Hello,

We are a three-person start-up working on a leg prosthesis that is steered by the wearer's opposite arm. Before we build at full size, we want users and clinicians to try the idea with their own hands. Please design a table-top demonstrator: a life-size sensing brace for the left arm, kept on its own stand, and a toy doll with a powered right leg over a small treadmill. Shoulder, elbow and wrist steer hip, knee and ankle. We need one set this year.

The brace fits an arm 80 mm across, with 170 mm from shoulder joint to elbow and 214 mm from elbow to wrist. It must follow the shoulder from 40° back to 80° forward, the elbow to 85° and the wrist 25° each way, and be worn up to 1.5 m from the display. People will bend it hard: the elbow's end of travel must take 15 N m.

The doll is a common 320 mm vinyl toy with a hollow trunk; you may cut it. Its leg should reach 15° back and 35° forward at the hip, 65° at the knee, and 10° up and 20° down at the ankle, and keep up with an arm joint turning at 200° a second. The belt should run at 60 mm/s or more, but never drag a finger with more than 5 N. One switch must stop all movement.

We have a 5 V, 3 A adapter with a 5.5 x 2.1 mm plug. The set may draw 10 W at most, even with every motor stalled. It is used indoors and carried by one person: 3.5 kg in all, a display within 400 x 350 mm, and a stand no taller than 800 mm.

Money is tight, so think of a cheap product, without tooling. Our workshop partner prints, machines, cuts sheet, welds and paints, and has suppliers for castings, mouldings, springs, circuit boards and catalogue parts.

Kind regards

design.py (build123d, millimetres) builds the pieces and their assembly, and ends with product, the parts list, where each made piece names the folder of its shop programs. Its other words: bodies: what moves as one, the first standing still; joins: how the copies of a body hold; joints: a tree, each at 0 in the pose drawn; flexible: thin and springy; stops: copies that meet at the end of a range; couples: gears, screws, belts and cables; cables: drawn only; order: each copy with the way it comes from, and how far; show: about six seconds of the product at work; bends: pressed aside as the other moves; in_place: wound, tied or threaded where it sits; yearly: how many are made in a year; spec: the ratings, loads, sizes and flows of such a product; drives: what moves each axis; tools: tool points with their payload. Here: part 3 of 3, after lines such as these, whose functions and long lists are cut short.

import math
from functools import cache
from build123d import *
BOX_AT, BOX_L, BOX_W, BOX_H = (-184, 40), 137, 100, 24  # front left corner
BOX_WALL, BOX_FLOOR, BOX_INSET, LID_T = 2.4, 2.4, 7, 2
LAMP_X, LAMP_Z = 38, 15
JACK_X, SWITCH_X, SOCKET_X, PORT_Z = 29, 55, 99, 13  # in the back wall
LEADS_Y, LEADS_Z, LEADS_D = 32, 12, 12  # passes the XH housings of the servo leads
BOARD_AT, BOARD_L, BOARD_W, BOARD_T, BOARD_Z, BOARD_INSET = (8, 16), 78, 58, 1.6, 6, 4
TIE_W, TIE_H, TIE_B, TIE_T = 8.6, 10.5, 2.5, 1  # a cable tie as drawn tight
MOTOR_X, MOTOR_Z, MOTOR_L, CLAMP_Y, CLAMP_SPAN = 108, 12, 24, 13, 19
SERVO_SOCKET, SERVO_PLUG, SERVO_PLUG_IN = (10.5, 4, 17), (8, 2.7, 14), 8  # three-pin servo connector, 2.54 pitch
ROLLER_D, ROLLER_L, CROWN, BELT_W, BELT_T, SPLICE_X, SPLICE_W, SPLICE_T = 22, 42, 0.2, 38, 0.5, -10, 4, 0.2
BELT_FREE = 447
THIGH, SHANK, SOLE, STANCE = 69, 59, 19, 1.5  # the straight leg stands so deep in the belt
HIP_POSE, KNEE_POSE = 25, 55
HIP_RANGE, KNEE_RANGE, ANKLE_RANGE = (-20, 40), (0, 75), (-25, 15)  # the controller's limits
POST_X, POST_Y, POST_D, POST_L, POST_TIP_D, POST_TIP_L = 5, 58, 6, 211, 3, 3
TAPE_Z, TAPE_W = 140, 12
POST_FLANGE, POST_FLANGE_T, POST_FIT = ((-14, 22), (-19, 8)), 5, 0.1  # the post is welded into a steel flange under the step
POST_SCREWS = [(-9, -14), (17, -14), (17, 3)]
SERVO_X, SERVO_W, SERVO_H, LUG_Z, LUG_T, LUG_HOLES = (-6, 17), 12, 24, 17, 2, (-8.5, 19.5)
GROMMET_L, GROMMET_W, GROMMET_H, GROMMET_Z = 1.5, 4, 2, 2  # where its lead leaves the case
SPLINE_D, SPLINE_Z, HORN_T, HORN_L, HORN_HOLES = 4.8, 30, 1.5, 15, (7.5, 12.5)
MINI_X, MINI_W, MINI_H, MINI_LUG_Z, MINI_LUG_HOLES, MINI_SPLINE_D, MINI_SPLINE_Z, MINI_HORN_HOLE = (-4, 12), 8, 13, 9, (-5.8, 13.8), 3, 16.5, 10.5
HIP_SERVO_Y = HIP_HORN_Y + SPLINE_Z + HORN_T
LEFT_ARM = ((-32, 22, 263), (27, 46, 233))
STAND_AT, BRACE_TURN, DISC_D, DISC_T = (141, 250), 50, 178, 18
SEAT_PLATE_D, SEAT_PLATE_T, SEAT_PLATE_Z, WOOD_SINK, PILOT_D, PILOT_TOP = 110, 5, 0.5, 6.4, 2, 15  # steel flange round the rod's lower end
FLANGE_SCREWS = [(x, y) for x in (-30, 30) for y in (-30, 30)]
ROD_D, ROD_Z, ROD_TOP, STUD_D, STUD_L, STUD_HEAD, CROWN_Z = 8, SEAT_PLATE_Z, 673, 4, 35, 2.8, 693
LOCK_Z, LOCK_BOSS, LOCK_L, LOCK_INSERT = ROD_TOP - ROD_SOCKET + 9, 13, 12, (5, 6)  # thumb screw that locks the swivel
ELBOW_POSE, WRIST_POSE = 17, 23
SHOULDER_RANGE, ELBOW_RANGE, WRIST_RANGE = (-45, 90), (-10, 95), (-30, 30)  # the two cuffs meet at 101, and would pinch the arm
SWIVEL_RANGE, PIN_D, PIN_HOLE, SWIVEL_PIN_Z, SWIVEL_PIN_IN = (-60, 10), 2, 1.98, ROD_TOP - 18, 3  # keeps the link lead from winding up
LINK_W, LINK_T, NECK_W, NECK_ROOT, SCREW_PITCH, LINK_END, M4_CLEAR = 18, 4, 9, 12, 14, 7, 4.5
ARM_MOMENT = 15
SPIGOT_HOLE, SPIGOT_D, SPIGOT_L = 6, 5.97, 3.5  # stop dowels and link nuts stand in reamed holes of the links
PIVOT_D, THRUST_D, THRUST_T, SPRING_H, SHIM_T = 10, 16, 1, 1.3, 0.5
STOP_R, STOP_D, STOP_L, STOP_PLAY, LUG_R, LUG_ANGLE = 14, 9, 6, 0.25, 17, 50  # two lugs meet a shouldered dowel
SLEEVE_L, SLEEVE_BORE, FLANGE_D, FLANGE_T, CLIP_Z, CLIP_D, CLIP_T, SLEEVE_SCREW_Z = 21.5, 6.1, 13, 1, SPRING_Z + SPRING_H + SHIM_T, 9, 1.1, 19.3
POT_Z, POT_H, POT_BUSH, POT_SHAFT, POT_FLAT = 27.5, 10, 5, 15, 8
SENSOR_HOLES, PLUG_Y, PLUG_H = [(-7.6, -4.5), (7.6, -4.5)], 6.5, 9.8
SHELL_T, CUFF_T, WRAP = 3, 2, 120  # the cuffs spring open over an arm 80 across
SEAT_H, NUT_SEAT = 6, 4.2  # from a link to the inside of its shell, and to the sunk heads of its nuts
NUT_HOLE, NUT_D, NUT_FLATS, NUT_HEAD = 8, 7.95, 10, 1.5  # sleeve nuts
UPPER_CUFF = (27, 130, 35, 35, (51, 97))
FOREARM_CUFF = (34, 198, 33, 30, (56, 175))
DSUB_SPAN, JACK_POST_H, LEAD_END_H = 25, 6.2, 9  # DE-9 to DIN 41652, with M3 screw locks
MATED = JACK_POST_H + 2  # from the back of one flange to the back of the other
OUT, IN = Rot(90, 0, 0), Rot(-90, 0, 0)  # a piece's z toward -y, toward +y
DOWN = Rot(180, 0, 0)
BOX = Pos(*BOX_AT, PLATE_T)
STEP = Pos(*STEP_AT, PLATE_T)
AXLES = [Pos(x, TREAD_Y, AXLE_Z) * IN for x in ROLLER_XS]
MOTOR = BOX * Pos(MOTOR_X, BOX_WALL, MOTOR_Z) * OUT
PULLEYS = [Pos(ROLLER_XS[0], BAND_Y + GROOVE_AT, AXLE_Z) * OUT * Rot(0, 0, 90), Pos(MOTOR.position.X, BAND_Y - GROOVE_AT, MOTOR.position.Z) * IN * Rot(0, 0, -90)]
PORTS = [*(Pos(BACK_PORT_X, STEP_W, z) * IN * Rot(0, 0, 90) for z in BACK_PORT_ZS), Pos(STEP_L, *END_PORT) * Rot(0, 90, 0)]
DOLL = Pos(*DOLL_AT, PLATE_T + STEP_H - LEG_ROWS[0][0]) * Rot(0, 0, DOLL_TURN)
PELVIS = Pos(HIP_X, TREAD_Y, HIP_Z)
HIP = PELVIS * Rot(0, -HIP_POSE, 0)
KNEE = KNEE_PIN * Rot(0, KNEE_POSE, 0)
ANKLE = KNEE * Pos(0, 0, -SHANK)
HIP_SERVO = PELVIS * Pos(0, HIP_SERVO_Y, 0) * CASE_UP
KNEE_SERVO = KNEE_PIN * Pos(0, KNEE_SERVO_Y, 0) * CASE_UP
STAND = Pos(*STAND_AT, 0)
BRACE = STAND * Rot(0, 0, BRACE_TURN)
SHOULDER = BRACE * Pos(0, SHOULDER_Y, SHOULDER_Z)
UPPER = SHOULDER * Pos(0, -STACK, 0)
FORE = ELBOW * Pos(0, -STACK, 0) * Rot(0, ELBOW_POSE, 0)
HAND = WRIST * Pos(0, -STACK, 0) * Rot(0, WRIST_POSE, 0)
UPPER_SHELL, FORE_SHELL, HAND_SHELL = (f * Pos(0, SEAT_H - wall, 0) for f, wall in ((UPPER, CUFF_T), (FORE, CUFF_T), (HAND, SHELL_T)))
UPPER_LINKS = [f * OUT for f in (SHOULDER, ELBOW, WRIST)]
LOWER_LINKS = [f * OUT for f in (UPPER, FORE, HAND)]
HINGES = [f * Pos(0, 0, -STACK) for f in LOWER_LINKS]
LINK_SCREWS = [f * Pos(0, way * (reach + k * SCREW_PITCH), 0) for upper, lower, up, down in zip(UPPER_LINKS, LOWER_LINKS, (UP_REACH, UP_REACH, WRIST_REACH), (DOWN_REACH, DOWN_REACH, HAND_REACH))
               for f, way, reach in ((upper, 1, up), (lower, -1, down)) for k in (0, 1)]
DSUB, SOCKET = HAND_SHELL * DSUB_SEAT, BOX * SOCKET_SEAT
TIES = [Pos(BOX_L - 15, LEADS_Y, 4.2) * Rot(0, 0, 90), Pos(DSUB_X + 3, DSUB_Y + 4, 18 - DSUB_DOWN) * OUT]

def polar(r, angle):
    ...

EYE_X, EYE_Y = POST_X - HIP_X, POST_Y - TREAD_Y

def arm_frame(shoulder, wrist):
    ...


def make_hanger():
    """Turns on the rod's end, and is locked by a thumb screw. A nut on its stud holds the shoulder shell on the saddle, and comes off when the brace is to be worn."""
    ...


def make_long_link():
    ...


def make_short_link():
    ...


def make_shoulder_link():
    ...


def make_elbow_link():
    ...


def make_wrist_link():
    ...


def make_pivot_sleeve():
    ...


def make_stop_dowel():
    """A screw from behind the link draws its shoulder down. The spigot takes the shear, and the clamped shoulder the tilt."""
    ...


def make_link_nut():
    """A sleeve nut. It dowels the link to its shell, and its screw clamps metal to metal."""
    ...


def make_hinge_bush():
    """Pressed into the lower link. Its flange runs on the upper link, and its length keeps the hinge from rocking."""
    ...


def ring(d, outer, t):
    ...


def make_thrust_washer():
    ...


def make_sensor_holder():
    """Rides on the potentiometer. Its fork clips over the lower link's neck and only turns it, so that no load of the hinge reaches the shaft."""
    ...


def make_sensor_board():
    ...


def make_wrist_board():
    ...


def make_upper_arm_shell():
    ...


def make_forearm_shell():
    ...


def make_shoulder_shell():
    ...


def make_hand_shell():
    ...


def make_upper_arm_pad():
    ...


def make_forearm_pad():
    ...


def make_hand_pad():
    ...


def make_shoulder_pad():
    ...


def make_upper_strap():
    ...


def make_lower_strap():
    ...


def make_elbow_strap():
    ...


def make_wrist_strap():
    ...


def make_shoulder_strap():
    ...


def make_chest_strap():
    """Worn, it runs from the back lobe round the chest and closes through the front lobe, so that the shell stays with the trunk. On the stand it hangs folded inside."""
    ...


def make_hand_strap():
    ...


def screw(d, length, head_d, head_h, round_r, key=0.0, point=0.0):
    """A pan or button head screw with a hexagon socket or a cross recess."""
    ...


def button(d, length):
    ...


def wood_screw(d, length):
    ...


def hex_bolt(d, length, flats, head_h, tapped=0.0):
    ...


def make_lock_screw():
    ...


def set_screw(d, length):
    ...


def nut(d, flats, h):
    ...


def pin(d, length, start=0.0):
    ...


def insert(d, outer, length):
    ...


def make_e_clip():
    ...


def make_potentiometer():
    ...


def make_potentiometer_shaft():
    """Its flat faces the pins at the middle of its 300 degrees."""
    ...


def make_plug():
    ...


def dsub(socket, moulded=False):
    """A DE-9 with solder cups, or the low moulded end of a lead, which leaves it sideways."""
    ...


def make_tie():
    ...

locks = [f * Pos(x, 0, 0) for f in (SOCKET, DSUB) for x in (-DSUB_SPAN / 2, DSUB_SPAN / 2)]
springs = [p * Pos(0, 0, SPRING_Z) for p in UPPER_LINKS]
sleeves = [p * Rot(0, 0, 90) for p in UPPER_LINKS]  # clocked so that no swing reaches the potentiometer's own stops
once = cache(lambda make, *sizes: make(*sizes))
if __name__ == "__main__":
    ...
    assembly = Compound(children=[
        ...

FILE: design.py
        *[STAND * Pos(*p, SEAT_PLATE_Z) * DOWN * once(wood_screw, 3, 14) for p in FLANGE_SCREWS],  # Flange screw
        BRACE * make_hanger(),  # Hanger-1
        BRACE * Pos(ROD_D / 2 - SWIVEL_PIN_IN, 0, SWIVEL_PIN_Z) * Rot(0, 90, 0) * pin(PIN_D, 6),  # Stop pin-1
        BRACE * Pos(0, 0, ROD_TOP + STUD_HEAD) * DOWN * hex_bolt(STUD_D, STUD_L, 7, STUD_HEAD),  # Stud-1
        BRACE * Pos(0, 0, CROWN_Z) * nut(STUD_D, 7, 3.2),  # Stud nut-1
        BRACE * Pos(0, LOCK_BOSS, LOCK_Z) * IN * insert(4, *LOCK_INSERT),  # Lock insert-1
        BRACE * Pos(0, ROD_D / 2 + LOCK_L, LOCK_Z) * IN * make_lock_screw(),  # Lock screw-1
        BRACE * make_shoulder_shell(),  # Shoulder shell-1
        UPPER_SHELL * make_upper_arm_shell(),  # Upper arm shell-1
        FORE_SHELL * make_forearm_shell(),  # Forearm shell-1
        HAND_SHELL * make_hand_shell(),  # Hand shell-1
        *[p * once(make_long_link) for p in UPPER_LINKS[:2]],  # Long link
        UPPER_LINKS[2] * make_short_link(),  # Short link-1
        LOWER_LINKS[0] * make_shoulder_link(),  # Shoulder link-1
        LOWER_LINKS[1] * make_elbow_link(),  # Elbow link-1
        LOWER_LINKS[2] * make_wrist_link(),  # Wrist link-1
        *[p * Pos(0, 0, LINK_T) * once(button, 4, 10) for p in LINK_SCREWS],  # Link screw
        *[p * DOWN * once(make_link_nut) for p in LINK_SCREWS],  # Link nut
        *[p * once(make_pivot_sleeve) for p in sleeves],  # Pivot sleeve
        *[p * Pos(0, STOP_R, LINK_T) * once(make_stop_dowel) for p in UPPER_LINKS],  # Stop dowel
        *[p * Pos(0, STOP_R, 0) * DOWN * once(button, 4, 10) for p in UPPER_LINKS],  # Stop screw
        *[p * Pos(0, 0, -THRUST_T) * once(make_hinge_bush) for p in LOWER_LINKS],  # Hinge bush
        *[p * Pos(0, 0, -THRUST_T) * once(make_thrust_washer) for p in springs],  # Thrust washer
        *[p * once(ring, PIVOT_D + 0.5, THRUST_D, SPRING_H) for p in springs[:2]],  # Wave washer
        springs[2] * ring(PIVOT_D + 0.5, THRUST_D, SPRING_H),  # Wrist wave washer-1
        *[p * Pos(0, 0, SPRING_H) * once(ring, PIVOT_D + 0.05, THRUST_D, SHIM_T) for p in springs],  # Shim
        *[p * Pos(0, 0, CLIP_Z) * Rot(0, 0, -90) * once(make_e_clip) for p in UPPER_LINKS],  # E-clip
        *[p * Pos(0, 1.5 + 4, SLEEVE_SCREW_Z) * IN * once(set_screw, 2, 4) for p in sleeves],  # Sleeve screw
        *[p * Pos(0, 0, POT_Z) * once(make_potentiometer_shaft) for p in sleeves],  # Potentiometer shaft
        *[h * Pos(0, 0, POT_Z) * once(make_potentiometer) for h in HINGES],  # Potentiometer
        *[h * Pos(0, 0, POT_Z - 2) * DOWN * Rot(0, 0, 30) * once(nut, 7, 10, 2) for h in HINGES],  # Bush nut
        *[h * once(make_sensor_holder) for h in HINGES],  # Sensor holder
        *[h * Pos(0, 0, POT_Z + POT_H) * once(make_sensor_board) for h in HINGES[:2]],  # Sensor board
        HINGES[2] * Pos(0, 0, POT_Z + POT_H) * make_wrist_board(),  # Wrist board-1
        *[h * Pos(0, PLUG_Y, POT_Z + POT_H + BOARD_T) * once(make_plug) for h in HINGES],  # Sensor plug
        DSUB * dsub(False),  # Brace plug-1
        *[p * Pos(0, 0, 1) * Rot(0, 0, 30) * once(hex_bolt, 3, 8, 4.75, JACK_POST_H, 5) for p in locks],  # Screw lock
        *[p * Pos(0, 0, -3) * DOWN * Rot(0, 0, 30) * once(nut, 3, 5.5, 2.4) for p in locks],  # Flange nut
        SOCKET * Pos(0, 0, MATED) * Rot(0, 180, 0) * dsub(False, moulded=True),  # Lead plug-1
        DSUB * Pos(0, 0, MATED) * Rot(0, 180, 0) * dsub(True, moulded=True),  # Lead socket-1
        *[p * Pos(0, 0, MATED) * once(screw, 3, 5, 5.6, 2.4, 1.2) for p in locks],  # Connector screw
        *[f * p * once(make_tie) for f, p in zip((BOX, HAND_SHELL), TIES)],  # Cable tie
        SHOULDER * Pos(0, 4.9, 64) * Rot(-1, 0, 0) * make_shoulder_pad(),  # Shoulder pad-1
        UPPER_SHELL * Pos(0, CUFF_T, -sum(UPPER_CUFF[:2]) / 2) * make_upper_arm_pad(),  # Upper arm pad-1
        FORE_SHELL * Pos(0, CUFF_T, -sum(FOREARM_CUFF[:2]) / 2) * make_forearm_pad(),  # Forearm pad-1
        HAND_SHELL * Pos(0, SHELL_T, -56) * make_hand_pad(),  # Hand pad-1
        BRACE * make_chest_strap(),  # Chest strap-1

        BRACE * make_shoulder_strap(),  # Shoulder strap-1
        UPPER_SHELL * Pos(0, 0, -UPPER_CUFF[4][0]) * make_upper_strap(),  # Upper strap-1
        UPPER_SHELL * Pos(0, 0, -UPPER_CUFF[4][1]) * make_lower_strap(),  # Lower strap-1
        FORE_SHELL * Pos(0, 0, -FOREARM_CUFF[4][0]) * make_elbow_strap(),  # Elbow strap-1
        FORE_SHELL * Pos(0, 0, -FOREARM_CUFF[4][1]) * make_wrist_strap(),  # Wrist strap-1
        HAND_SHELL * make_hand_strap(),  # Hand strap-1
    ])

# ---------------------------------------------------------------- the product
def at(frame, *point):
    return [round(v, 3) for v in (frame * Pos(*point)).position]


def along(frame, *way):
    return [round(v, 5) for v in ((frame * Pos(*way)).position - frame.position).normalized()]


def some(name, *numbers):
    return [f"{name}-{n}" for n in numbers]


def put(copies, way=None, travel=30, frame=Location()):
    copies = [copies] if isinstance(copies, str) else copies
    return {"put": copies, "from": along(frame, *way), "travel": travel} if way else {"put": copies}


def made(name, material, finish, **more):
    return {name: {"folder": name.lower().replace(" ", "_"), "material": material, "finish": finish, **more}}


def thread(male, d, pitch, start, end):
    return {"male": male, "d": d, "pitch": pitch, "from": list(start), "to": list(end)}


def course(points):
    """(body, point) or (body, point, direction), each as body, point and direction."""
    spots = [Vector(p[1]) for p in points]
    legs = [Vector(), *((b - a).normalized() for a, b in zip(spots, spots[1:])), Vector()]
    return [(p[0], spot, (Vector(p[2]) if len(p) > 2 else legs[k] + legs[k + 1]).normalized()) for k, (p, spot) in enumerate(zip(points, spots))]


def cable(d, finish, run):
    return {"d": d, "finish": finish, "through": [[name, [round(v, 2) for v in spot], [round(v, 3) for v in way]] for name, spot, way in run]}


def lead(d, finish, *points):
    return cable(d, finish, course(points))


def ribbon(d, finishes, row, pitches, *points):
    """Cores side by side. row: how they lie at the last point; pitches: their spacing at the first point and the last."""
    run, row, rows = course(points), Vector(row), []
    for _, _, way in run[::-1]:
        row = (row - way * row.dot(way)).normalized()
        rows.insert(0, row)
    gaps = [pitches[0], *[d + 0.05] * (len(run) - 2), pitches[1]]
    return [cable(d, finish, [(name, spot + row * gap * (k - (len(finishes) - 1) / 2), way) for (name, spot, way), row, gap in zip(run, rows, gaps)]) for k, finish in enumerate(finishes)]


def on(name, frame, *points):
    return [(name, at(frame, *p)) for p in points]


def hinge(name, parent, child, frame, way, swing=None, pose=0, **more):
    return {"name": name, "type": "hinge", "on": parent, "moves": child, "at": at(frame, 0, 0, 0), "axis": along(frame, *way), **({"range": [a - pose for a in swing]} if swing else {}), **more}


def hinge_inboard(n):
    """What turns with the upper link of hinge n."""
    return [UPPER_NAMES[n - 1], SPRING_NAMES[n - 1], *(f"{p}-{n}" for p in ("Pivot sleeve", "Stop dowel", "Stop screw", "Thrust washer", "Shim", "E-clip", "Sleeve screw", "Potentiometer shaft")),
            *some("Link screw", 4 * n - 3, 4 * n - 2), *some("Link nut", 4 * n - 3, 4 * n - 2)]


def hinge_outboard(n):
    """What turns with its lower link."""
    return [LOWER_NAMES[n - 1], BOARD_NAMES[n - 1], *(f"{p}-{n}" for p in ("Hinge bush", "Potentiometer", "Bush nut", "Sensor holder", "Sensor plug")), *some("Lug screw", 2 * n + 3, 2 * n + 4),
            *some("Link screw", 4 * n - 1, 4 * n), *some("Link nut", 4 * n - 1, 4 * n)]


def hinge_steps(n):
    f = UPPER_LINKS[n - 1]
    return [{"group": f"sensor {n}", "steps": [put(f"Sensor holder-{n}"), put([f"Potentiometer-{n}", f"Potentiometer shaft-{n}"], Z, 35, f), put(f"Bush nut-{n}", BELOW, 22, f),
                                               put(BOARD_NAMES[n - 1], Z, 10, f), put(some("Lug screw", 2 * n + 3, 2 * n + 4), Z, 10, f), put(f"Sensor plug-{n}", Z, 10, f)]},
            {"group": f"link {n}", "steps": [put(LOWER_NAMES[n - 1]), put(f"Hinge bush-{n}", BELOW, 15, f)]},
            {"group": f"hinge {n}", "steps": [put(UPPER_NAMES[n - 1]), put(f"Pivot sleeve-{n}", BELOW, 25, f), put(f"Stop dowel-{n}", Z, 25, f), put(f"Stop screw-{n}", BELOW, 15, f), put(f"@link {n}", Z, 25, f),
                                              put(f"Thrust washer-{n}", Z, 20, f), put(SPRING_NAMES[n - 1], Z, 20, f), put(f"Shim-{n}", Z, 20, f), put(f"E-clip-{n}", Y, 20, f)]}]


def sensor_steps(n):
    """A sensor goes on, and comes off, in one piece."""
    f = UPPER_LINKS[n - 1]
    return [put(f"@sensor {n}", Z, 20, f), put(f"Sleeve screw-{n}", LEFT, 15, f)]


def end_steps(n, end):
    """A roller with its insert, and its block with both bearings and nuts."""
    return [{"group": f"roller {n}", "steps": [put(f"Roller-{n}"), put(f"Insert-{11 + n}", (X, LEFT)[n - 1], 10)]},
            {"group": f"block {n}", "steps": [put(end), *(put([f"Outer ring-{k}", f"Inner ring-{k}"], Y, 15) for k in (2 * n - 1, 2 * n)), put(some("Block nut", 2 * n - 1, 2 * n), Z, 10)]}]


def dsub_steps(copy, frame, *numbers):
    return [put(copy, Z, 15, frame), put(some("Flange nut", *numbers), BELOW, 8, frame), put(some("Screw lock", *numbers), Z, 12, frame)]


X, Y, Z, LEFT, FRONT, BELOW = (1, 0, 0), (0, 1, 0), (0, 0, 1), (-1, 0, 0), (0, -1, 0), (0, 0, -1)
UPPER_NAMES, LOWER_NAMES = ["Long link-1", "Long link-2", "Short link-1"], ["Shoulder link-1", "Elbow link-1", "Wrist link-1"]
BOARD_NAMES, SPRING_NAMES = ["Sensor board-1", "Sensor board-2", "Wrist board-1"], ["Wave washer-1", "Wave washer-2", "Wrist wave washer-1"]
SHELLS = ["Shoulder shell-1", "Upper arm shell-1", "Forearm shell-1", "Hand shell-1"]
DOLL_PARTS = ["Doll body-1", "Doll head-1", "Doll hair-1", "Doll eye-1", "Doll eye-2"]
TOY, SKIN = "toy doll, vinyl, 320 mm", "#e9ab8c plastic"
SERVO, MINI_SERVO = "metal-geared micro servo, case 23 x 12 x 24, 5 V, 0.18 N m stall", "sub-micro servo 2 g, case 16 x 8 x 13, 5 V, 0.04 N m stall"
GEAR_MOTOR, POT = "N20 gear motor 5 V 60 rpm, 0.05 N m", "potentiometer 9 mm, upright, Alpha RD901F, 10 kilohm linear, M7 bush"
LINK_LEAD = "DE-9 extension lead 3 m, nine cores, low moulded ends with side exit"
BLACK, WHITE, SILVER, GREY, LINK_FINISH = "#1c1c1e plastic", "#d6d9d6 plastic", "#b9bcc0 paint", "#8d979c plastic", "#161618 paint"
WORLD, CONTROLLER = Location(), BOX * Pos(*BOARD_AT, BOARD_Z + BOARD_T)
# keyed JST headers on the controller board; but for the servos', which are wired alike, no two take the same plug
HEADERS = {"supply": (15, 52), "switch": (28, 52), "brace": (60, 52), "hip": (71, 39), "ankle": (71, 27), "knee": (71, 15), "motor": (60, 6), "lamp": (24, 6)}
HEADER_H, PIN_PITCH = 7, 2.5  # series XH: two pins for the supply, three for a servo, four for the switch, five for the brace
PH_HEADER_H, PH_PITCH = 6, 2  # series PH: two pins for the motor, three for the lamp
SERVO_CORES, TWIN = ["#4a2a20 plastic", "#a5362c plastic", "#c8702e plastic"], ["red plastic", "black rubber"]  # ground, plus, pulse
FACING = -BRACE_TURN  # the brace swings clear of the display when it is turned to the front


# one stride of the wearer's arm as shoulder, elbow and wrist: reach, heel strike, foot flat, stance, late stance, heel off, push off, and three of the swing
STRIDE = [(30, 8, 4), (14, 1, 1), (8, 2, -6), (0, 2, 2), (-7, 2, 8), (-14, 1, 4), (-18, 42, 10), (-2, 68, -8), (20, 70, -15), (38, 55, 12)]


def commanded(shoulder, elbow, wrist):
    """The controller's law, worked out for every servo pulse. Each joint copies the arm's angle, so the knee is fully bent 20 degrees short of the elbow's stop.
    The time limit for poses deep in the belt comes on top of it."""
    return tuple(min(max(angle, low), high) for angle, (low, high) in zip((shoulder, elbow, wrist), (HIP_RANGE, KNEE_RANGE, ANKLE_RANGE)))


def mapped(shoulder, elbow, wrist):
    """A pose of the arm, and the pose of the leg that it commands."""
    hip, knee, ankle = commanded(shoulder, elbow, wrist)
    return {"shoulder": shoulder, "elbow": elbow - ELBOW_POSE, "wrist": wrist - WRIST_POSE, "hip": hip - HIP_POSE, "knee": knee - KNEE_POSE, "ankle": round(ankle, 1)}


def header(name, height=HEADER_H):
    return ("frame", at(CONTROLLER, *HEADERS[name], height), BELOW)


def to_header(name, dy, dz):
    """An extension lead's way from the open end of the step to its header."""
    x, y = HEADERS[name]
    return [*on("frame", STEP, (-14, 30 + dy, 13 + dz)), ("frame", at(BOX, BOX_L + 3, LEADS_Y + dy, LEADS_Z + dz), LEFT), ("frame", at(BOX, BOX_L - 4, LEADS_Y + dy, LEADS_Z + dz), LEFT),
            ("frame", at(BOX * TIES[0], dy, 0, TIE_H / 2 + 1 + dz), LEFT), *on("frame", BOX, (BOX_L - 30, LEADS_Y + 5 + dy, 16 + dz)), *on("frame", CONTROLLER, (x + 7, y, 13.5)), header(name)]


def plugged(k):
    """Where a servo's own lead ends, in its plug."""
    return ("frame", at(STEP * PORTS[k], 0, 0, 1 + SERVO_PLUG[2] - SERVO_PLUG_IN), along(PORTS[k], *BELOW))


def extension(name, k, dy, dz, *points):
    """From a socket in the step to its header."""
    start = ("frame", at(STEP * PORTS[k], 0, 0, 1 - SERVO_SOCKET[2]), along(PORTS[k], *BELOW))
    return ribbon(0.8, SERVO_CORES, Y, (PIN_PITCH, PIN_PITCH), start, *on("frame", STEP, *points), *to_header(name, dy, dz))


def down_the_post(k, dx, bow):
    """Under the tape on the post, and over the back of the step."""
    return [*(("frame", [POST_X + dx, POST_Y, z], BELOW) for z in (TAPE_Z + TAPE_W + 2, TAPE_Z - 2)), ("frame", [POST_X + dx - 3, POST_Y + bow, 85]),
            *on("frame", STEP * PORTS[k], (-26, 0, bow + 4), (-7, 0, bow + 9)), plugged(k)]


# the link lead's spare length lies in loose turns behind the control box
COIL_AT, COIL_R, COIL_PITCH, COIL_TURNS = (-150, 223), 65, 4, 7.5
COIL = [Vector(*COIL_AT, 2) + Vector(polar(COIL_R - COIL_PITCH * k / 8, -90 - 45 * k)) for k in range(int(8 * COIL_TURNS) + 1)]
LOOM = [("upper arm", p) for p in ((6, -128, 503), (14, -125, 482), (12, -124, 442), (2, -124, 399), (9, -124, 367), (19, -126, 335))]
LOOM += [("forearm", p) for p in ((10, -125, 274), (1, -125, 214), (-15, -125, 163))] + [("hand", p) for p in ((-41, -128, 113), (-59, -125, 86), (-78, -115, 74))]
LOOM = [(name, at(BRACE, *p)) for name, p in LOOM] + [("hand", at(DSUB, 1, 0, -14), along(DSUB, -0.5, -0.3, 0.8))]


def sensor_cores(n, name, into, first):
    """Three cores from a sensor's plug into the loom, and along it from its point first to three cups of the DE-9."""
    plug, cores = HINGES[n] * Pos(0, PLUG_Y, POT_Z + POT_H + BOARD_T + PLUG_H), []
    for k in (-1, 0, 1):
        shift, pin_number = Vector(along(BRACE, *X)) * 1.3 * k + Vector(along(BRACE, *Y)) * 1.3 * (n - 1), 3 * (n - 1) + k
        inside = [(body, spot + shift, way) for body, spot, way in course([(name, at(BRACE, *into)), *LOOM[first:]])]
        cores.append(lead(1.1, "black rubber", (name, at(plug, PIN_PITCH * k, 0, 0), along(plug, 0.5, 0, 1)), (name, at(plug, 9 + 1.25 * k, PIN_PITCH * k - 1, 2)), *inside,
                          ("hand", at(DSUB, 1.385 * pin_number, -1.42 if pin_number % 2 else 1.42, -8), along(DSUB, *Z))))
    return cores


product = {
    "name": "Arm-mapped robotic leg prosthesis demonstrator",
    "yearly": 1,
    "pieces": {
        **made("Display plate", "acrylic", "#9cc4e6 plastic"),
        **made("Control box", "PETG", BLACK),
        **made("Lid", "acrylic", "#3a3a3d plastic"),
        **made("Motor clamp", "PETG", BLACK),
        **made("Controller board", "FR4", "green"),
        **made("Step", "PLA", "#d8407e plastic"),
        **made("Post", "mild steel S235", "blackened steel"),
        **made("Post flange", "mild steel S235", "blackened steel", threads=[thread(False, 3, 0.5, (*p, 0), (*p, POST_FLANGE_T)) for p in POST_SCREWS]),
        **made("Post foot", "PA12", BLACK),
        **made("Rear block", "PLA", GREY),
        **made("Front block", "PLA", GREY),
        **made("Roller", "PLA", GREY),
        **made("Drive axle", "stainless steel 303", "steel"),
        **made("Idler axle", "stainless steel 303", "steel"),
        **made("Pulley", "aluminium 6061-T6", "aluminium"),
        **made("Pelvis plate", "PA12", "#aaa9a6 paint"),
        **made("Miniature brace", "aluminium 5052-H32", "aluminium"),
        **made("Pelvis filling", "PA12", BLACK),
        **made("Hip cradle", "PA12", BLACK),
        **{k: v for name in ("Thigh inner", "Thigh outer", "Shank inner", "Shank outer", "Foot") for k, v in made(name, "PA12", SILVER).items()},
        **made("Shoe", "PA12", "#f4a3bd paint"),
        **made("Stand foot", "MDF", "#47474b paint"),
        **made("Stand flange", "mild steel S235", "blackened steel"),
        **made("Stand rod", "mild steel S235", "blackened steel"),
        **made("Hanger", "PA12", BLACK),
        **{k: v for name in SHELLS for k, v in made(name[:-2], "PA12", WHITE).items()},
        **{k: v for name in UPPER_NAMES + LOWER_NAMES for k, v in made(name[:-2], "aluminium 7075-T6", LINK_FINISH).items()},
        **made("Pivot sleeve", "free-cutting steel 11SMnPb30", "blackened steel"),
        **made("Stop dowel", "free-cutting steel 11SMnPb30", "blackened steel", threads=[thread(False, 4, 0.7, (0, 0, -SPIGOT_L), (0, 0, STOP_L))]),
        **made("Link nut", "aluminium 6061-T6", "aluminium", threads=[thread(False, 4, 0.7, (0, 0, -SPIGOT_L), (0, 0, NUT_SEAT + NUT_HEAD))]),
        **made("Hinge bush", "brass C360", "brass"),
        **made("Thrust washer", "acetal (POM)", "white plastic"),
        **made("Sensor holder", "PA12", BLACK),
        **made("Sensor board", "FR4", BLACK),
        **made("Wrist board", "FR4", BLACK),
        **{k: v for name in ("Shoulder", "Upper arm", "Forearm", "Hand") for k, v in made(f"{name} pad", "foam", "#2a2a2c plastic").items()},
        **{f"{name} strap": {"bought": f"hook-and-loop strap 20 x {length}", "material": "fabric", "finish": "#202022 plastic", "flexible": True, "grams": length / 70}
           for name, length in (("Chest", 900), ("Shoulder", 300), ("Upper", 250), ("Lower", 280), ("Elbow", 180), ("Wrist", 170), ("Hand", 300))},
        "Doll body": {"bought": TOY, "material": "PVC", "finish": SKIN, "grams": 190},
        "Doll head": {"bought": TOY, "material": "PVC", "finish": SKIN, "grams": 55},
        "Doll hair": {"bought": TOY, "material": "PA6", "finish": "#c58f66 plastic", "grams": 45},
        "Doll eye": {"bought": TOY, "material": "acrylic", "finish": "#3b3830 plastic", "grams": 0.5},
        "Servo socket": {"bought": "socket of a servo extension lead 200, three pins", "material": "PA6", "finish": BLACK, "grams": 0.6},
        "Servo plug": {"bought": "plug of a servo's own lead, three pins", "material": "PA6", "finish": BLACK, "grams": 0.3},
        "Lead tape": {"bought": "cloth tape 12 wide", "material": "fabric", "finish": WHITE, "flexible": True, "grams": 0.1},
        "Servo case": {"bought": SERVO, "material": "ABS", "finish": BLACK, "grams": 12.4},
        "Servo output": {"bought": SERVO, "material": "brass C360", "finish": "brass", "grams": 1, "threads": [thread(False, 2, 0.4, (0, 0, SPLINE_Z), (0, 0, SPLINE_Z - 6))]},
        "Horn": {"bought": "one-armed servo horn, spline 4.8", "material": "PA6", "finish": BLACK, "grams": 0.3},
        "Ankle servo case": {"bought": MINI_SERVO, "material": "ABS", "finish": BLACK, "grams": 2},
        "Ankle servo output": {"bought": MINI_SERVO, "material": "acetal (POM)", "finish": "white plastic", "grams": 0.1, "threads": [thread(False, 1.6, 0.35, (0, 0, MINI_SPLINE_Z), (0, 0, MINI_SPLINE_Z - 4))]},
        "Ankle horn": {"bought": "one-armed servo horn, spline 3", "material": "PA6", "finish": SILVER, "grams": 0.1},
        "Gear motor": {"bought": GEAR_MOTOR, "material": "mild steel S235", "finish": "zinc steel", "grams": 9},
        "Motor shaft": {"bought": GEAR_MOTOR, "material": "steel C45", "finish": "steel", "grams": 0.7},
        "Belt": {"bought": f"endless elastic belt, silicone 50 Shore A, {BELT_W} x {BELT_T}, {BELT_FREE} long", "material": "silicone", "finish": "#4f8577 plastic", "inside": "#d5d2cc plastic", "flexible": True, "grams": 10.3},
        "Band": {"bought": "endless round polyurethane belt 2, 85 Shore A, 95 long", "material": "TPE", "finish": "black rubber", "grams": 0.35},  # slips at 0.05 N m, which spares a finger at the belt
        "Potentiometer": {"bought": POT, "material": "zinc", "finish": BLACK, "grams": 4, "threads": [thread(True, 7, 0.75, (0, 0, 0), (0, 0, -POT_BUSH))]},
        "Potentiometer shaft": {"bought": POT, "material": "aluminium 6061-T6", "finish": "aluminium", "grams": 1.7},
        "Bush nut": {"bought": "panel nut M7 x 0.75", "material": "brass C360", "finish": "zinc steel", "grams": 0.7, "threads": [thread(False, 7, 0.75, (0, 0, 0), (0, 0, 2))]},
        "Sensor plug": {"bought": "JST XH header and plug, 3 pins", "material": "PA6", "finish": "#b5344c plastic", "grams": 0.5},
        "Brace plug": {"bought": "D-sub DE-9 plug, solder cups", "material": "mild steel S235", "finish": "zinc steel", "grams": 6},
        "Brace socket": {"bought": "D-sub DE-9 socket, solder cups", "material": "mild steel S235", "finish": "zinc steel", "grams": 6},
        "Lead plug": {"bought": f"plug of a {LINK_LEAD}", "material": "PVC", "finish": "#b4b6b4 plastic", "grams": 6},
        "Lead socket": {"bought": f"socket of a {LINK_LEAD}", "material": "PVC", "finish": "#b4b6b4 plastic", "grams": 6},
        "Screw lock": {"bought": "D-sub screw lock M3, hexagon 4.75", "material": "brass C360", "finish": "zinc steel", "grams": 1.1,
                       "threads": [thread(True, 3, 0.5, (0, 0, 0), (0, 0, -8)), thread(False, 3, 0.5, (0, 0, JACK_POST_H), (0, 0, JACK_POST_H - 5))]},
        "Lock screw": {"bought": "knurled thumb screw DIN 653 M4 x 12", "material": "free-cutting steel 11SMnPb30", "finish": "blackened steel", "grams": 6.5, "threads": [thread(True, 4, 0.7, (0, 0, 0), (0, 0, -LOCK_L))]},
        "Power jack": {"bought": "JACK 5.5x2.1"},
        "Jack nut": {"bought": "panel nut M8 x 1", "material": "brass C360", "finish": "zinc steel", "grams": 0.6, "threads": [thread(False, 8, 1, (0, 0, 0), (0, 0, 2))]},
        "Stop switch": {"bought": "SWITCH rocker"},
        "Lamp": {"bought": "LED 3"},
        "Wave washer": {"bought": "wave spring washer 10.5 x 16 x 0.3, free height 1.9, 50 N at 1.3", "material": "spring steel", "finish": "blackened steel", "grams": 0.3},
        "Wrist wave washer": {"bought": "wave spring washer 10.5 x 16 x 0.2, free height 1.9, 15 N at 1.3", "material": "spring steel", "finish": "blackened steel", "grams": 0.2},
        "Washer": {"bought": "large washer ISO 7093, 3.2 x 9 x 0.8", "material": "mild steel S235", "finish": "zinc steel", "grams": 0.35},
        "Shim": {"bought": "shim ring DIN 988 10 x 16 x 0.5", "material": "spring steel", "finish": "steel", "grams": 0.5},
        "Cable tie": {"bought": "cable tie 2.5 x 100", "material": "PA6", "finish": "#e2e2dc plastic", "flexible": True, "grams": 0.1},
        "Centre screw": {"bought": "ISO7045 M2x8", "finish": "blackened steel"},
        "Stud": {"bought": "ISO4017 M4x35", "finish": "blackened steel"},
        "Link screw": {"bought": "ISO7380 M4x10", "finish": "zinc steel"},
        "Lid screw": {"bought": "ISO7380 M3x6", "finish": "zinc steel"},
        **{name: {"bought": size} for name, size in {
            "Base screw": "ISO7380 M3x8", "Block screw": "ISO7380 M3x12", "Post screw": "ISO7380 M3x8", "Block nut": "ISO4032 M3",
            "Insert": "INSERT M3x4", "Board screw": "TAPPING 2.2x6.5", "Clamp screw": "TAPPING 2.2x8", "Doll screw": "TAPPING 2.2x13", "Thigh screw": "TAPPING 2.2x19",
            "Lug screw": "TAPPING 2x6", "Horn screw": "TAPPING 1.4x4.5", "Shank screw": "TAPPING 1.6x10", "Ankle screw": "ISO7045 M1.6x4", "Flange screw": "WOOD 3x14",
            "Outer ring": "BEARING 623", "Inner ring": "BEARING 623", "Stop pin": "ISO2338 2x6",
            "Roller screw": "ISO4026 M3x8", "Pulley screw": "ISO4026 M2x4", "Sleeve screw": "ISO4026 M2x4", "Height screw": "ISO4026 M3x6",
            "Stop screw": "ISO7380 M4x10", "Stud nut": "ISO4032 M4", "Lock insert": "INSERT M4x6", "Flange nut": "ISO4032 M3", "Connector screw": "ISO7045 M3x5", "E-clip": "DIN6799 9"}.items()},
    },
    "bodies": {
        "frame": ["Display plate-1"],  # with the stand, which only stands beside the plate on the same table
        "motor pulley": ["Motor shaft-1", "Pulley-2", "Pulley screw-2"],
        "drive roller": ["Roller-1", "Insert-12", "Roller screw-1", "Drive axle-1", "Pulley-1", "Pulley screw-1", *some("Inner ring", 1, 2)],
        "idler roller": ["Roller-2", "Insert-13", "Roller screw-2", "Idler axle-1", *some("Inner ring", 3, 4)],
        "thigh": ["Thigh inner-1", "Thigh outer-1", *some("Thigh screw", 1, 2), "Servo output-1", "Horn-1", "Centre screw-1", *some("Horn screw", 1, 2), "Servo case-2", *some("Lug screw", 3, 4)],
        "shank": ["Shank outer-1", "Shank inner-1", *some("Shank screw", 1, 2), "Servo output-2", "Horn-2", "Centre screw-2", *some("Horn screw", 3, 4), "Ankle servo case-1"],
        "foot": ["Foot-1", "Shoe-1", "Ankle servo output-1", "Ankle horn-1", "Ankle screw-1", "Horn screw-5"],
        "shoulder piece": [SHELLS[0], "Shoulder pad-1", "Shoulder strap-1", "Chest strap-1", "Hanger-1", "Stud-1", "Stud nut-1", "Lock insert-1", "Lock screw-1", *hinge_inboard(1)],
        "upper arm": [SHELLS[1], "Upper arm pad-1", "Upper strap-1", "Lower strap-1", *hinge_outboard(1), *hinge_inboard(2)],
        "forearm": [SHELLS[2], "Forearm pad-1", "Elbow strap-1", "Wrist strap-1", *hinge_outboard(2), *hinge_inboard(3)],
        "hand": [SHELLS[3], "Hand pad-1", "Hand strap-1", "Brace plug-1", "Lead socket-1", "Cable tie-2", *some("Screw lock", 3, 4), *some("Flange nut", 3, 4), *some("Connector screw", 3, 4), *hinge_outboard(3)],
    },
    "joins": [
        # knurled inserts, melted in with a hot iron
        *[[f"Insert-{n}", host, "press"] for n, host in enumerate([*["Control box-1"] * 4, *["Step-1"] * 2, *["Control box-1"] * 4, "Hip cradle-1", "Roller-1", "Roller-2"], 1)],
        ["Lamp-1", "Control box-1", "glue"], ["Stop switch-1", "Control box-1", "snap"], ["Cable tie-1", "Control box-1", "tie"], ["Cable tie-2", SHELLS[3], "tie"],
        *[[f"Outer ring-{n}", "Rear block-1" if n < 3 else "Front block-1", "glue"] for n in range(1, 5)],
        *[[f"Servo socket-{n}", "Step-1", "glue"] for n in (1, 2, 3)], ["Lead tape-1", "Post-1", "glue"],
        *[[f"Servo plug-{n}", f"Servo socket-{n}", "press"] for n in (1, 2, 3)],  # held by their contacts, and pulled by hand
        ["Pelvis filling-1", "Doll body-1", "glue"], ["Pelvis plate-1", "Doll body-1", "glue"], ["Miniature brace-1", "Doll body-1", "glue"], ["Shoe-1", "Foot-1", "glue"],
        ["Stand rod-1", "Stand flange-1", "weld"],  # TIG fillet 4, all round on top
        ["Post-1", "Post flange-1", "weld"],  # TIG fillet 2.5, all round on top, in a jig that holds the upper flat in line with the flange's back edge
        ["Stud-1", "Hanger-1", "glue"], ["Stop pin-1", "Stand rod-1", "press"], ["Lock insert-1", "Hanger-1", "press"],
        ["Horn-1", "Servo output-1", "press"], ["Horn-2", "Servo output-2", "press"], ["Ankle horn-1", "Ankle servo output-1", "press"],
        *[[f"Pivot sleeve-{n}", link, "press"] for n, link in enumerate(UPPER_NAMES, 1)],
        *[[f"{p}-{n}", link, how] for n, link in enumerate(LOWER_NAMES, 1) for p, how in (("Hinge bush", "press"), ("Sensor holder", "snap"))],
        *[[f"{p}-{n}", board, "solder"] for n, board in enumerate(BOARD_NAMES, 1) for p in ("Potentiometer", "Sensor plug")],
        *[[shell.replace("shell", "pad"), shell, "glue"] for shell in SHELLS],
        *[[f"{strap} strap-1", SHELLS[k], "sew"] for strap, k in (("Chest", 0), ("Shoulder", 0), ("Upper", 1), ("Lower", 1), ("Elbow", 2), ("Wrist", 2), ("Hand", 3))],
        # set screws, link screws, stop screws and the centre screws of hip and knee go in with medium thread locker, which is not listed as a join
    ],
    "joints": [
        # The leg's ranges are its servos' whole travel.
        hinge("hip", "frame", "thigh", PELVIS, FRONT, HIP_RANGE, HIP_POSE),
        hinge("knee", "thigh", "shank", KNEE, Y, KNEE_RANGE, KNEE_POSE),
        hinge("ankle", "shank", "foot", ANKLE, FRONT, ANKLE_RANGE),
        hinge("belt motor", "frame", "motor pulley", PULLEYS[1], BELOW),
        hinge("drive roller", "frame", "drive roller", AXLES[0], BELOW),
        hinge("idler roller", "frame", "idler roller", AXLES[1], BELOW),
        hinge("swivel", "frame", "shoulder piece", STAND * Pos(0, 0, ROD_TOP), Z, SWIVEL_RANGE, holds_by=["Lock screw-1", "Stand rod-1"]),  # the stand's, not an axis of the prosthesis
        # The hinges follow the wearer's arm. Light wave washers take out their end play, with just the drag that keeps the hung brace slightly bent:
        # 0.11 N m at shoulder and elbow, 0.03 at the wrist. An arm that is let go any higher sinks back.
        hinge("shoulder", "shoulder piece", "upper arm", UPPER, Y, SHOULDER_RANGE, after={"swivel": FACING}, holds_by=["Thrust washer-1", "Hinge bush-1"]),
        hinge("elbow", "upper arm", "forearm", FORE, Y, ELBOW_RANGE, ELBOW_POSE, after={"swivel": FACING}, holds_by=["Thrust washer-2", "Hinge bush-2"]),
        hinge("wrist", "forearm", "hand", HAND, Y, WRIST_RANGE, WRIST_POSE, holds_by=["Thrust washer-3", "Hinge bush-3"]),
    ],
    "stops": [{"joint": name, "at": end - pose, "between": [LOWER_NAMES[k], f"Stop dowel-{k + 1}"]}
              for k, (name, swing, pose) in enumerate((("shoulder", SHOULDER_RANGE, 0), ("elbow", ELBOW_RANGE, ELBOW_POSE), ("wrist", WRIST_RANGE, WRIST_POSE))) for end in swing]
             + [{"joint": "swivel", "at": end, "between": ["Hanger-1", "Stop pin-1"]} for end in SWIVEL_RANGE],
    "couples": [{"follows": "drive roller", "drive": "belt motor", "between": ["Pulley-1", "Pulley-2"], "belt": "Band-1"},
                {"follows": "idler roller", "drive": "drive roller", "between": ["Roller-2", "Roller-1"], "belt": "Belt-1"}],
    "bends": [["Belt-1", "Shoe-1"]],
    "drives": [
        {"joint": "hip", "by": ["Servo case-1", "Servo output-1"], "rated": 0.06, "peak": 0.18, "speed": 500},
        {"joint": "knee", "by": ["Servo case-2", "Servo output-2"], "rated": 0.06, "peak": 0.18, "speed": 500},
        {"joint": "ankle", "by": ["Ankle servo case-1", "Ankle servo output-1"], "rated": 0.013, "peak": 0.04, "speed": 500},
        {"joint": "belt motor", "by": ["Gear motor-1", "Motor shaft-1"], "rated": 0.05, "peak": 0.15, "speed": 360},
    ],
    "tools": [{"on": "Shoe-1", "at": at(ANKLE, 20, 0, -SOLE), "payload_kg": 0}],  # the post carries the doll
    # Drive rail: 5 V, 3 A from a plug-in adapter, by the jack, the stop switch (J2, so that it cuts every drive) and a 2 A fuse; 2 A with all drives stalled.
    #   hip servo 0.7 A: header J3, pulse D9, lead down the post          knee servo 0.7 A: J5, D10, lead that loops into the end of the step
    #   ankle servo 0.25 A: J4, D11, lead behind the thigh                belt motor 0.3 A: J6, transistor Q1 on D5, twin lead          lamp 6 mA: J7
    # Logic rail: 4.7 V, 30 mA from the drive rail through a diode, so that the controller's USB socket cannot feed the drives.
    #   shoulder, elbow and wrist potentiometers 0.5 mA each, behind a 0.1 A fuse: A0 to A2 by the loom, the DE-9 link lead and J8
    # Each servo keeps its own plug, which goes into a socket in the step; extension leads run on from there to the headers. The ankle servo's lead is lengthened to 400.
    # The link lead is 3 m long and screwed to both DE-9s. It lies loose on the table and follows the hand; its points are given on the frame
    "cables": [
        lead(8, "#e2e2dc plastic", *LOOM),  # spiral wrap
        *sensor_cores(0, "upper arm", (11, -126.5, 493), 1), *sensor_cores(1, "forearm", (17, -126, 316), 6), *sensor_cores(2, "hand", (-43, -128, 109), 10),
        lead(3.5, "#b4b6b4 plastic", ("hand", at(DSUB, 0, 5.35, MATED + LEAD_END_H / 2), along(DSUB, *Y)), *on("frame", WORLD, (160, 90, 32), (166, 112, 12), (150, 140, 10), (130, 153, 9)), ("frame", [104, 158, 2], LEFT),
             *on("frame", WORLD, (20, 158, 2), (-85, 158, 2), *COIL, (-128, 253, 6), (-104, 232, 6), (-88, 200, 6), (-87, 174, 5), (-85, 160, 6)), ("frame", at(SOCKET, 0, 5.35, MATED + LEAD_END_H / 2), Z)),  # link lead
        *ribbon(0.8, SERVO_CORES, Z, (1, PIN_PITCH), ("thigh", at(KNEE_SERVO, SERVO_X[0] - GROMMET_L, 0, GROMMET_Z), along(KNEE_SERVO, -1, -0.6, 0)),
                *on("frame", WORLD, (37, 17, 120), (46, 18, 106), (48, 19, 78), (49, 19, 42), (56, 19, 16), (70, 21, 10), (80, 26, 14), (72, 28, 20)), plugged(2)),
        *ribbon(0.6, SERVO_CORES, Z, (0.7, PIN_PITCH), ("shank", at(KNEE, -3.1, 4.2, -SHANK + MINI_X[1]), along(KNEE, 0, 0, 1)), ("shank", at(KNEE, -3.2, 4.2, -37), along(KNEE, -0.1, -0.1, 1)), ("shank", at(KNEE, -8, 2, -28), along(KNEE, -1, 0, 0)),
                ("shank", at(KNEE, -14, 2, -28), along(KNEE, -1, 0, 0.2)), *on("thigh", PELVIS, (-11, 0, -53), (-26, 0, -27)), *on("frame", PELVIS, (-29, 2, -4), (-29, 20, 4), (-24, 48, -6), (-6, 60, -22)), *down_the_post(1, -4.4, 4)),
        *ribbon(0.8, SERVO_CORES, Z, (1, PIN_PITCH), ("frame", at(HIP_SERVO, SERVO_X[0] - GROMMET_L, 0, GROMMET_Z), BELOW), ("frame", at(PELVIS, 0, HIP_SERVO_Y + 1, -9.8), Y), ("frame", at(PELVIS, 0, EYE_Y - 10, -8.7), Y),
                *on("frame", PELVIS, (5, EYE_Y - 3, -16)), *down_the_post(0, -3.5, 9)),
        *extension("hip", 0, 2.2, -1.5, (2, 22, 12), (-5, 23, 12)), *extension("ankle", 1, 0, 2, (2, 21, 26), (-6, 22, 21)), *extension("knee", 2, -2.2, -1.5, (30, 7, 12), (2, 13, 11)),
        *ribbon(1.2, TWIN[::-1], X, (8, PH_PITCH), ("frame", at(MOTOR, 0, 0, -MOTOR_L - 2), Y), *on("frame", BOX, (MOTOR_X - 7, 34, 11)), *on("frame", CONTROLLER, (66, 13, 13.5)), header("motor", PH_HEADER_H)),
        *ribbon(1.4, TWIN, X, (4, PIN_PITCH), ("frame", at(BOX, JACK_X, BOX_W - 13, PORT_Z), FRONT), *on("frame", CONTROLLER, (17, 59, 13)), header("supply")),
        *ribbon(1.4, TWIN[:1] * 2, X, (7, 3 * PIN_PITCH), ("frame", at(BOX, SWITCH_X, BOX_W - 17, PORT_Z), FRONT), *on("frame", CONTROLLER, (36, 58, 13)), header("switch")),
        *ribbon(1, TWIN[::-1], X, (PIN_PITCH, 2 * PH_PITCH), ("frame", at(BOX, LAMP_X, BOX_WALL + 5, LAMP_Z), Y), *on("frame", CONTROLLER, (27, 1, 12)), header("lamp", PH_HEADER_H)),
        *ribbon(1, ["grey plastic"] * 5, X, (2.77, PIN_PITCH), ("frame", at(SOCKET, 0, 0, -8), FRONT), *on("frame", CONTROLLER, (73, 61, 13)), header("brace")),  # the supply cups are bridged on the socket
    ],
    "order": [
        put("Display plate-1"),
        {"group": "box", "steps": [
            put("Control box-1"), put(some("Insert", 1, 2, 3, 4), BELOW, 10), put(some("Insert", 7, 8, 9, 10), Z, 10), put("Lamp-1", Y, 10),
            {"put": ["Gear motor-1", "Motor shaft-1"], "path": [[0, 12, 0], [0, 0, 25]]}, put("Motor clamp-1", Z, 15), put(some("Clamp screw", 1, 2), Z, 20),
            put("Power jack-1", Y, 20), put("Jack nut-1", FRONT, 14), put("Stop switch-1", Y, 20), *dsub_steps("Brace socket-1", SOCKET, 1, 2),
            put("Controller board-1", Z, 25), put(some("Board screw", 1, 2, 3, 4), Z, 30), put("Pulley-2", FRONT, 12), put("Pulley screw-2", Z, 10)]},
        put("@box", Z), put(some("Washer", 1, 2, 3, 4), BELOW, 10), put(some("Base screw", 1, 2, 3, 4), BELOW, 15),
        *end_steps(1, "Rear block-1"), *end_steps(2, "Front block-1"),
        {"group": "treadmill", "steps": [
            put("Belt-1"), put("@roller 1", Y, 50), put("@roller 2", Y, 50), put("@block 1", BELOW, 35), put("@block 2", BELOW, 35), put(["Drive axle-1", "Idler axle-1"], Y, 70),
            put("Roller screw-1", X, 15), put("Roller screw-2", LEFT, 15), put("Pulley-1", Y, 12), put("Pulley screw-1", Z, 10)]},
        put("@treadmill", Z, 40), put(some("Washer", 7, 8, 9, 10), BELOW, 10), put(some("Block screw", 1, 2, 3, 4), BELOW, 20),  # the blocks are drawn apart to their holes, with 3 N
        {"put": ["Band-1"], "in_place": "wound"},  # the endless band is stretched over the free rims, and comes off likewise
        {"group": "step", "steps": [put("Step-1"), put(some("Insert", 5, 6), BELOW, 10), put(some("Servo socket", 1, 2), Y, 20), put("Servo socket-3", X, 20)]},
        {"group": "post", "steps": [put("Post flange-1"), put("Post-1", Z, 15)]},
        put("@post", Z, 20), put(some("Washer", 11, 12, 13), BELOW, 10), put(some("Post screw", 1, 2, 3), BELOW, 15),
        put("@step", Z, POST_L + 5), put(some("Washer", 5, 6), BELOW, 10), put(some("Base screw", 5, 6), BELOW, 15), put("Post foot-1", Z, 180), put("Clamp screw-3", Z, 15),
        {"group": "cradle", "steps": [put("Hip cradle-1"), put("Insert-11", Y, 10), put(["Servo case-1", "Servo output-1"], X, 20), put(some("Lug screw", 1, 2), FRONT, 20)]},
        {"group": "thigh", "steps": [put("Thigh inner-1"), put("Horn-1", Y, 15), put(some("Horn screw", 1, 2), Y, 15), put(["Servo case-2", "Servo output-2"], X, 25, HIP), put(some("Lug screw", 3, 4), FRONT, 20)]},
        {"group": "shank", "steps": [
            put("Shank outer-1"), put("Horn-2", Y, 15), put(some("Horn screw", 3, 4), Y, 15), put(["Ankle servo case-1", "Ankle servo output-1"], Y, 15), put("Shank inner-1", Y, 15),
            put(some("Shank screw", 1, 2), FRONT, 15), put("Foot-1", BELOW, 20, ANKLE), put("Ankle horn-1", FRONT, 10), put(["Ankle screw-1", "Horn screw-5"], FRONT, 10), put("Shoe-1", BELOW, 15, ANKLE)]},
        {"group": "doll", "steps": [
            put(DOLL_PARTS), {"put": ["Pelvis filling-1"], "path": [[2, -4, -1], [-2, -30, -27], [0, -25, 0]]}, put("@cradle", Y, 55), put("Doll screw-1", LEFT, 25), put("@thigh", FRONT, 25), put("Centre screw-1", FRONT, 25), put("Thigh outer-1", FRONT, 15),
            put(some("Thigh screw", 1, 2), FRONT, 22), put("@shank", FRONT, 30), put("Centre screw-2", FRONT, 12), put("Pelvis plate-1", X, 10, DOLL), put("Miniature brace-1", X, 8, DOLL * arm_frame(*LEFT_ARM))]},
        put("@doll", Z, 180), put("Height screw-1", Y, 15), put(some("Servo plug", 1, 2), Y, 12), put("Servo plug-3", X, 12), {"put": ["Lead tape-1"], "in_place": "wound"},
        {"put": ["Cable tie-1"], "in_place": "tied"}, put("Lid-1", Z, 5), put(some("Lid screw", 1, 2, 3, 4), Z, 8),
        *hinge_steps(1), *hinge_steps(2), *hinge_steps(3),
        {"group": "brace", "steps": [
            put(SHELLS[0]),
            *[step for n in (1, 2, 3) for step in (put(f"@hinge {n}", FRONT, 20, BRACE), put(some("Link nut", 4 * n - 3, 4 * n - 2), Y, 12, BRACE), put(some("Link screw", 4 * n - 3, 4 * n - 2), FRONT, 15, BRACE),
                                                   put(SHELLS[n], Y, 12, BRACE), put(some("Link nut", 4 * n - 1, 4 * n), Y, 12, BRACE), put(some("Link screw", 4 * n - 1, 4 * n), FRONT, 15, BRACE))],
            *sensor_steps(1), *sensor_steps(2), *sensor_steps(3), *dsub_steps("Brace plug-1", DSUB, 3, 4), put("Lead socket-1", Z, 10, DSUB), put(some("Connector screw", 3, 4), Z, 15, DSUB), {"put": ["Cable tie-2"], "in_place": "tied"},
            *[put(shell.replace("shell", "pad"), Y, 12, BRACE) for shell in SHELLS],
            *[{"put": [f"{name} strap-1"], "in_place": "threaded"} for name in ("Chest", "Shoulder", "Upper", "Lower", "Elbow", "Wrist", "Hand")]]},
        {"group": "hanger", "steps": [put("Hanger-1"), put("Stud-1", BELOW, 90), put("Lock insert-1", Y, 10, BRACE)]},
        {"group": "upright", "steps": [put("Stand flange-1"), put("Stand rod-1", Z, 15)]},
        {"group": "stand", "steps": [put("@upright"), put("Stand foot-1", Z, ROD_TOP + 5), put(some("Flange screw", 1, 2, 3, 4), BELOW, 20),
                                     put("@hanger", Z, 55), put("Stop pin-1", X, 10, BRACE), put("Lock screw-1", Y, 15, BRACE)]},
        put("@stand", Y, 50), {"put": ["@brace"], "path": [[0, 0, 45], [130 * v for v in along(BRACE, *FRONT)]]}, put("Stud nut-1", Z, 25),
        put("Lead plug-1", Y, 10), put(some("Connector screw", 1, 2), Y, 15),
    ],
    "show": [
        {"move": {"swivel": FACING}, "seconds": 0.8},
        {"move": {**mapped(*STRIDE[-1]), "belt motor": 200}, "seconds": 0.7},
        *[{"move": {**mapped(*pose), "belt motor": 200 + 90 * k}, "seconds": 0.25, "steady": True} for k, pose in enumerate(STRIDE * 2, 1)],
    ],
    "spec": {"grams": 2800, "volts": 5, "watts": 10, "loads": [{"joint": "elbow", "newton_metres": ARM_MOMENT}]},
}
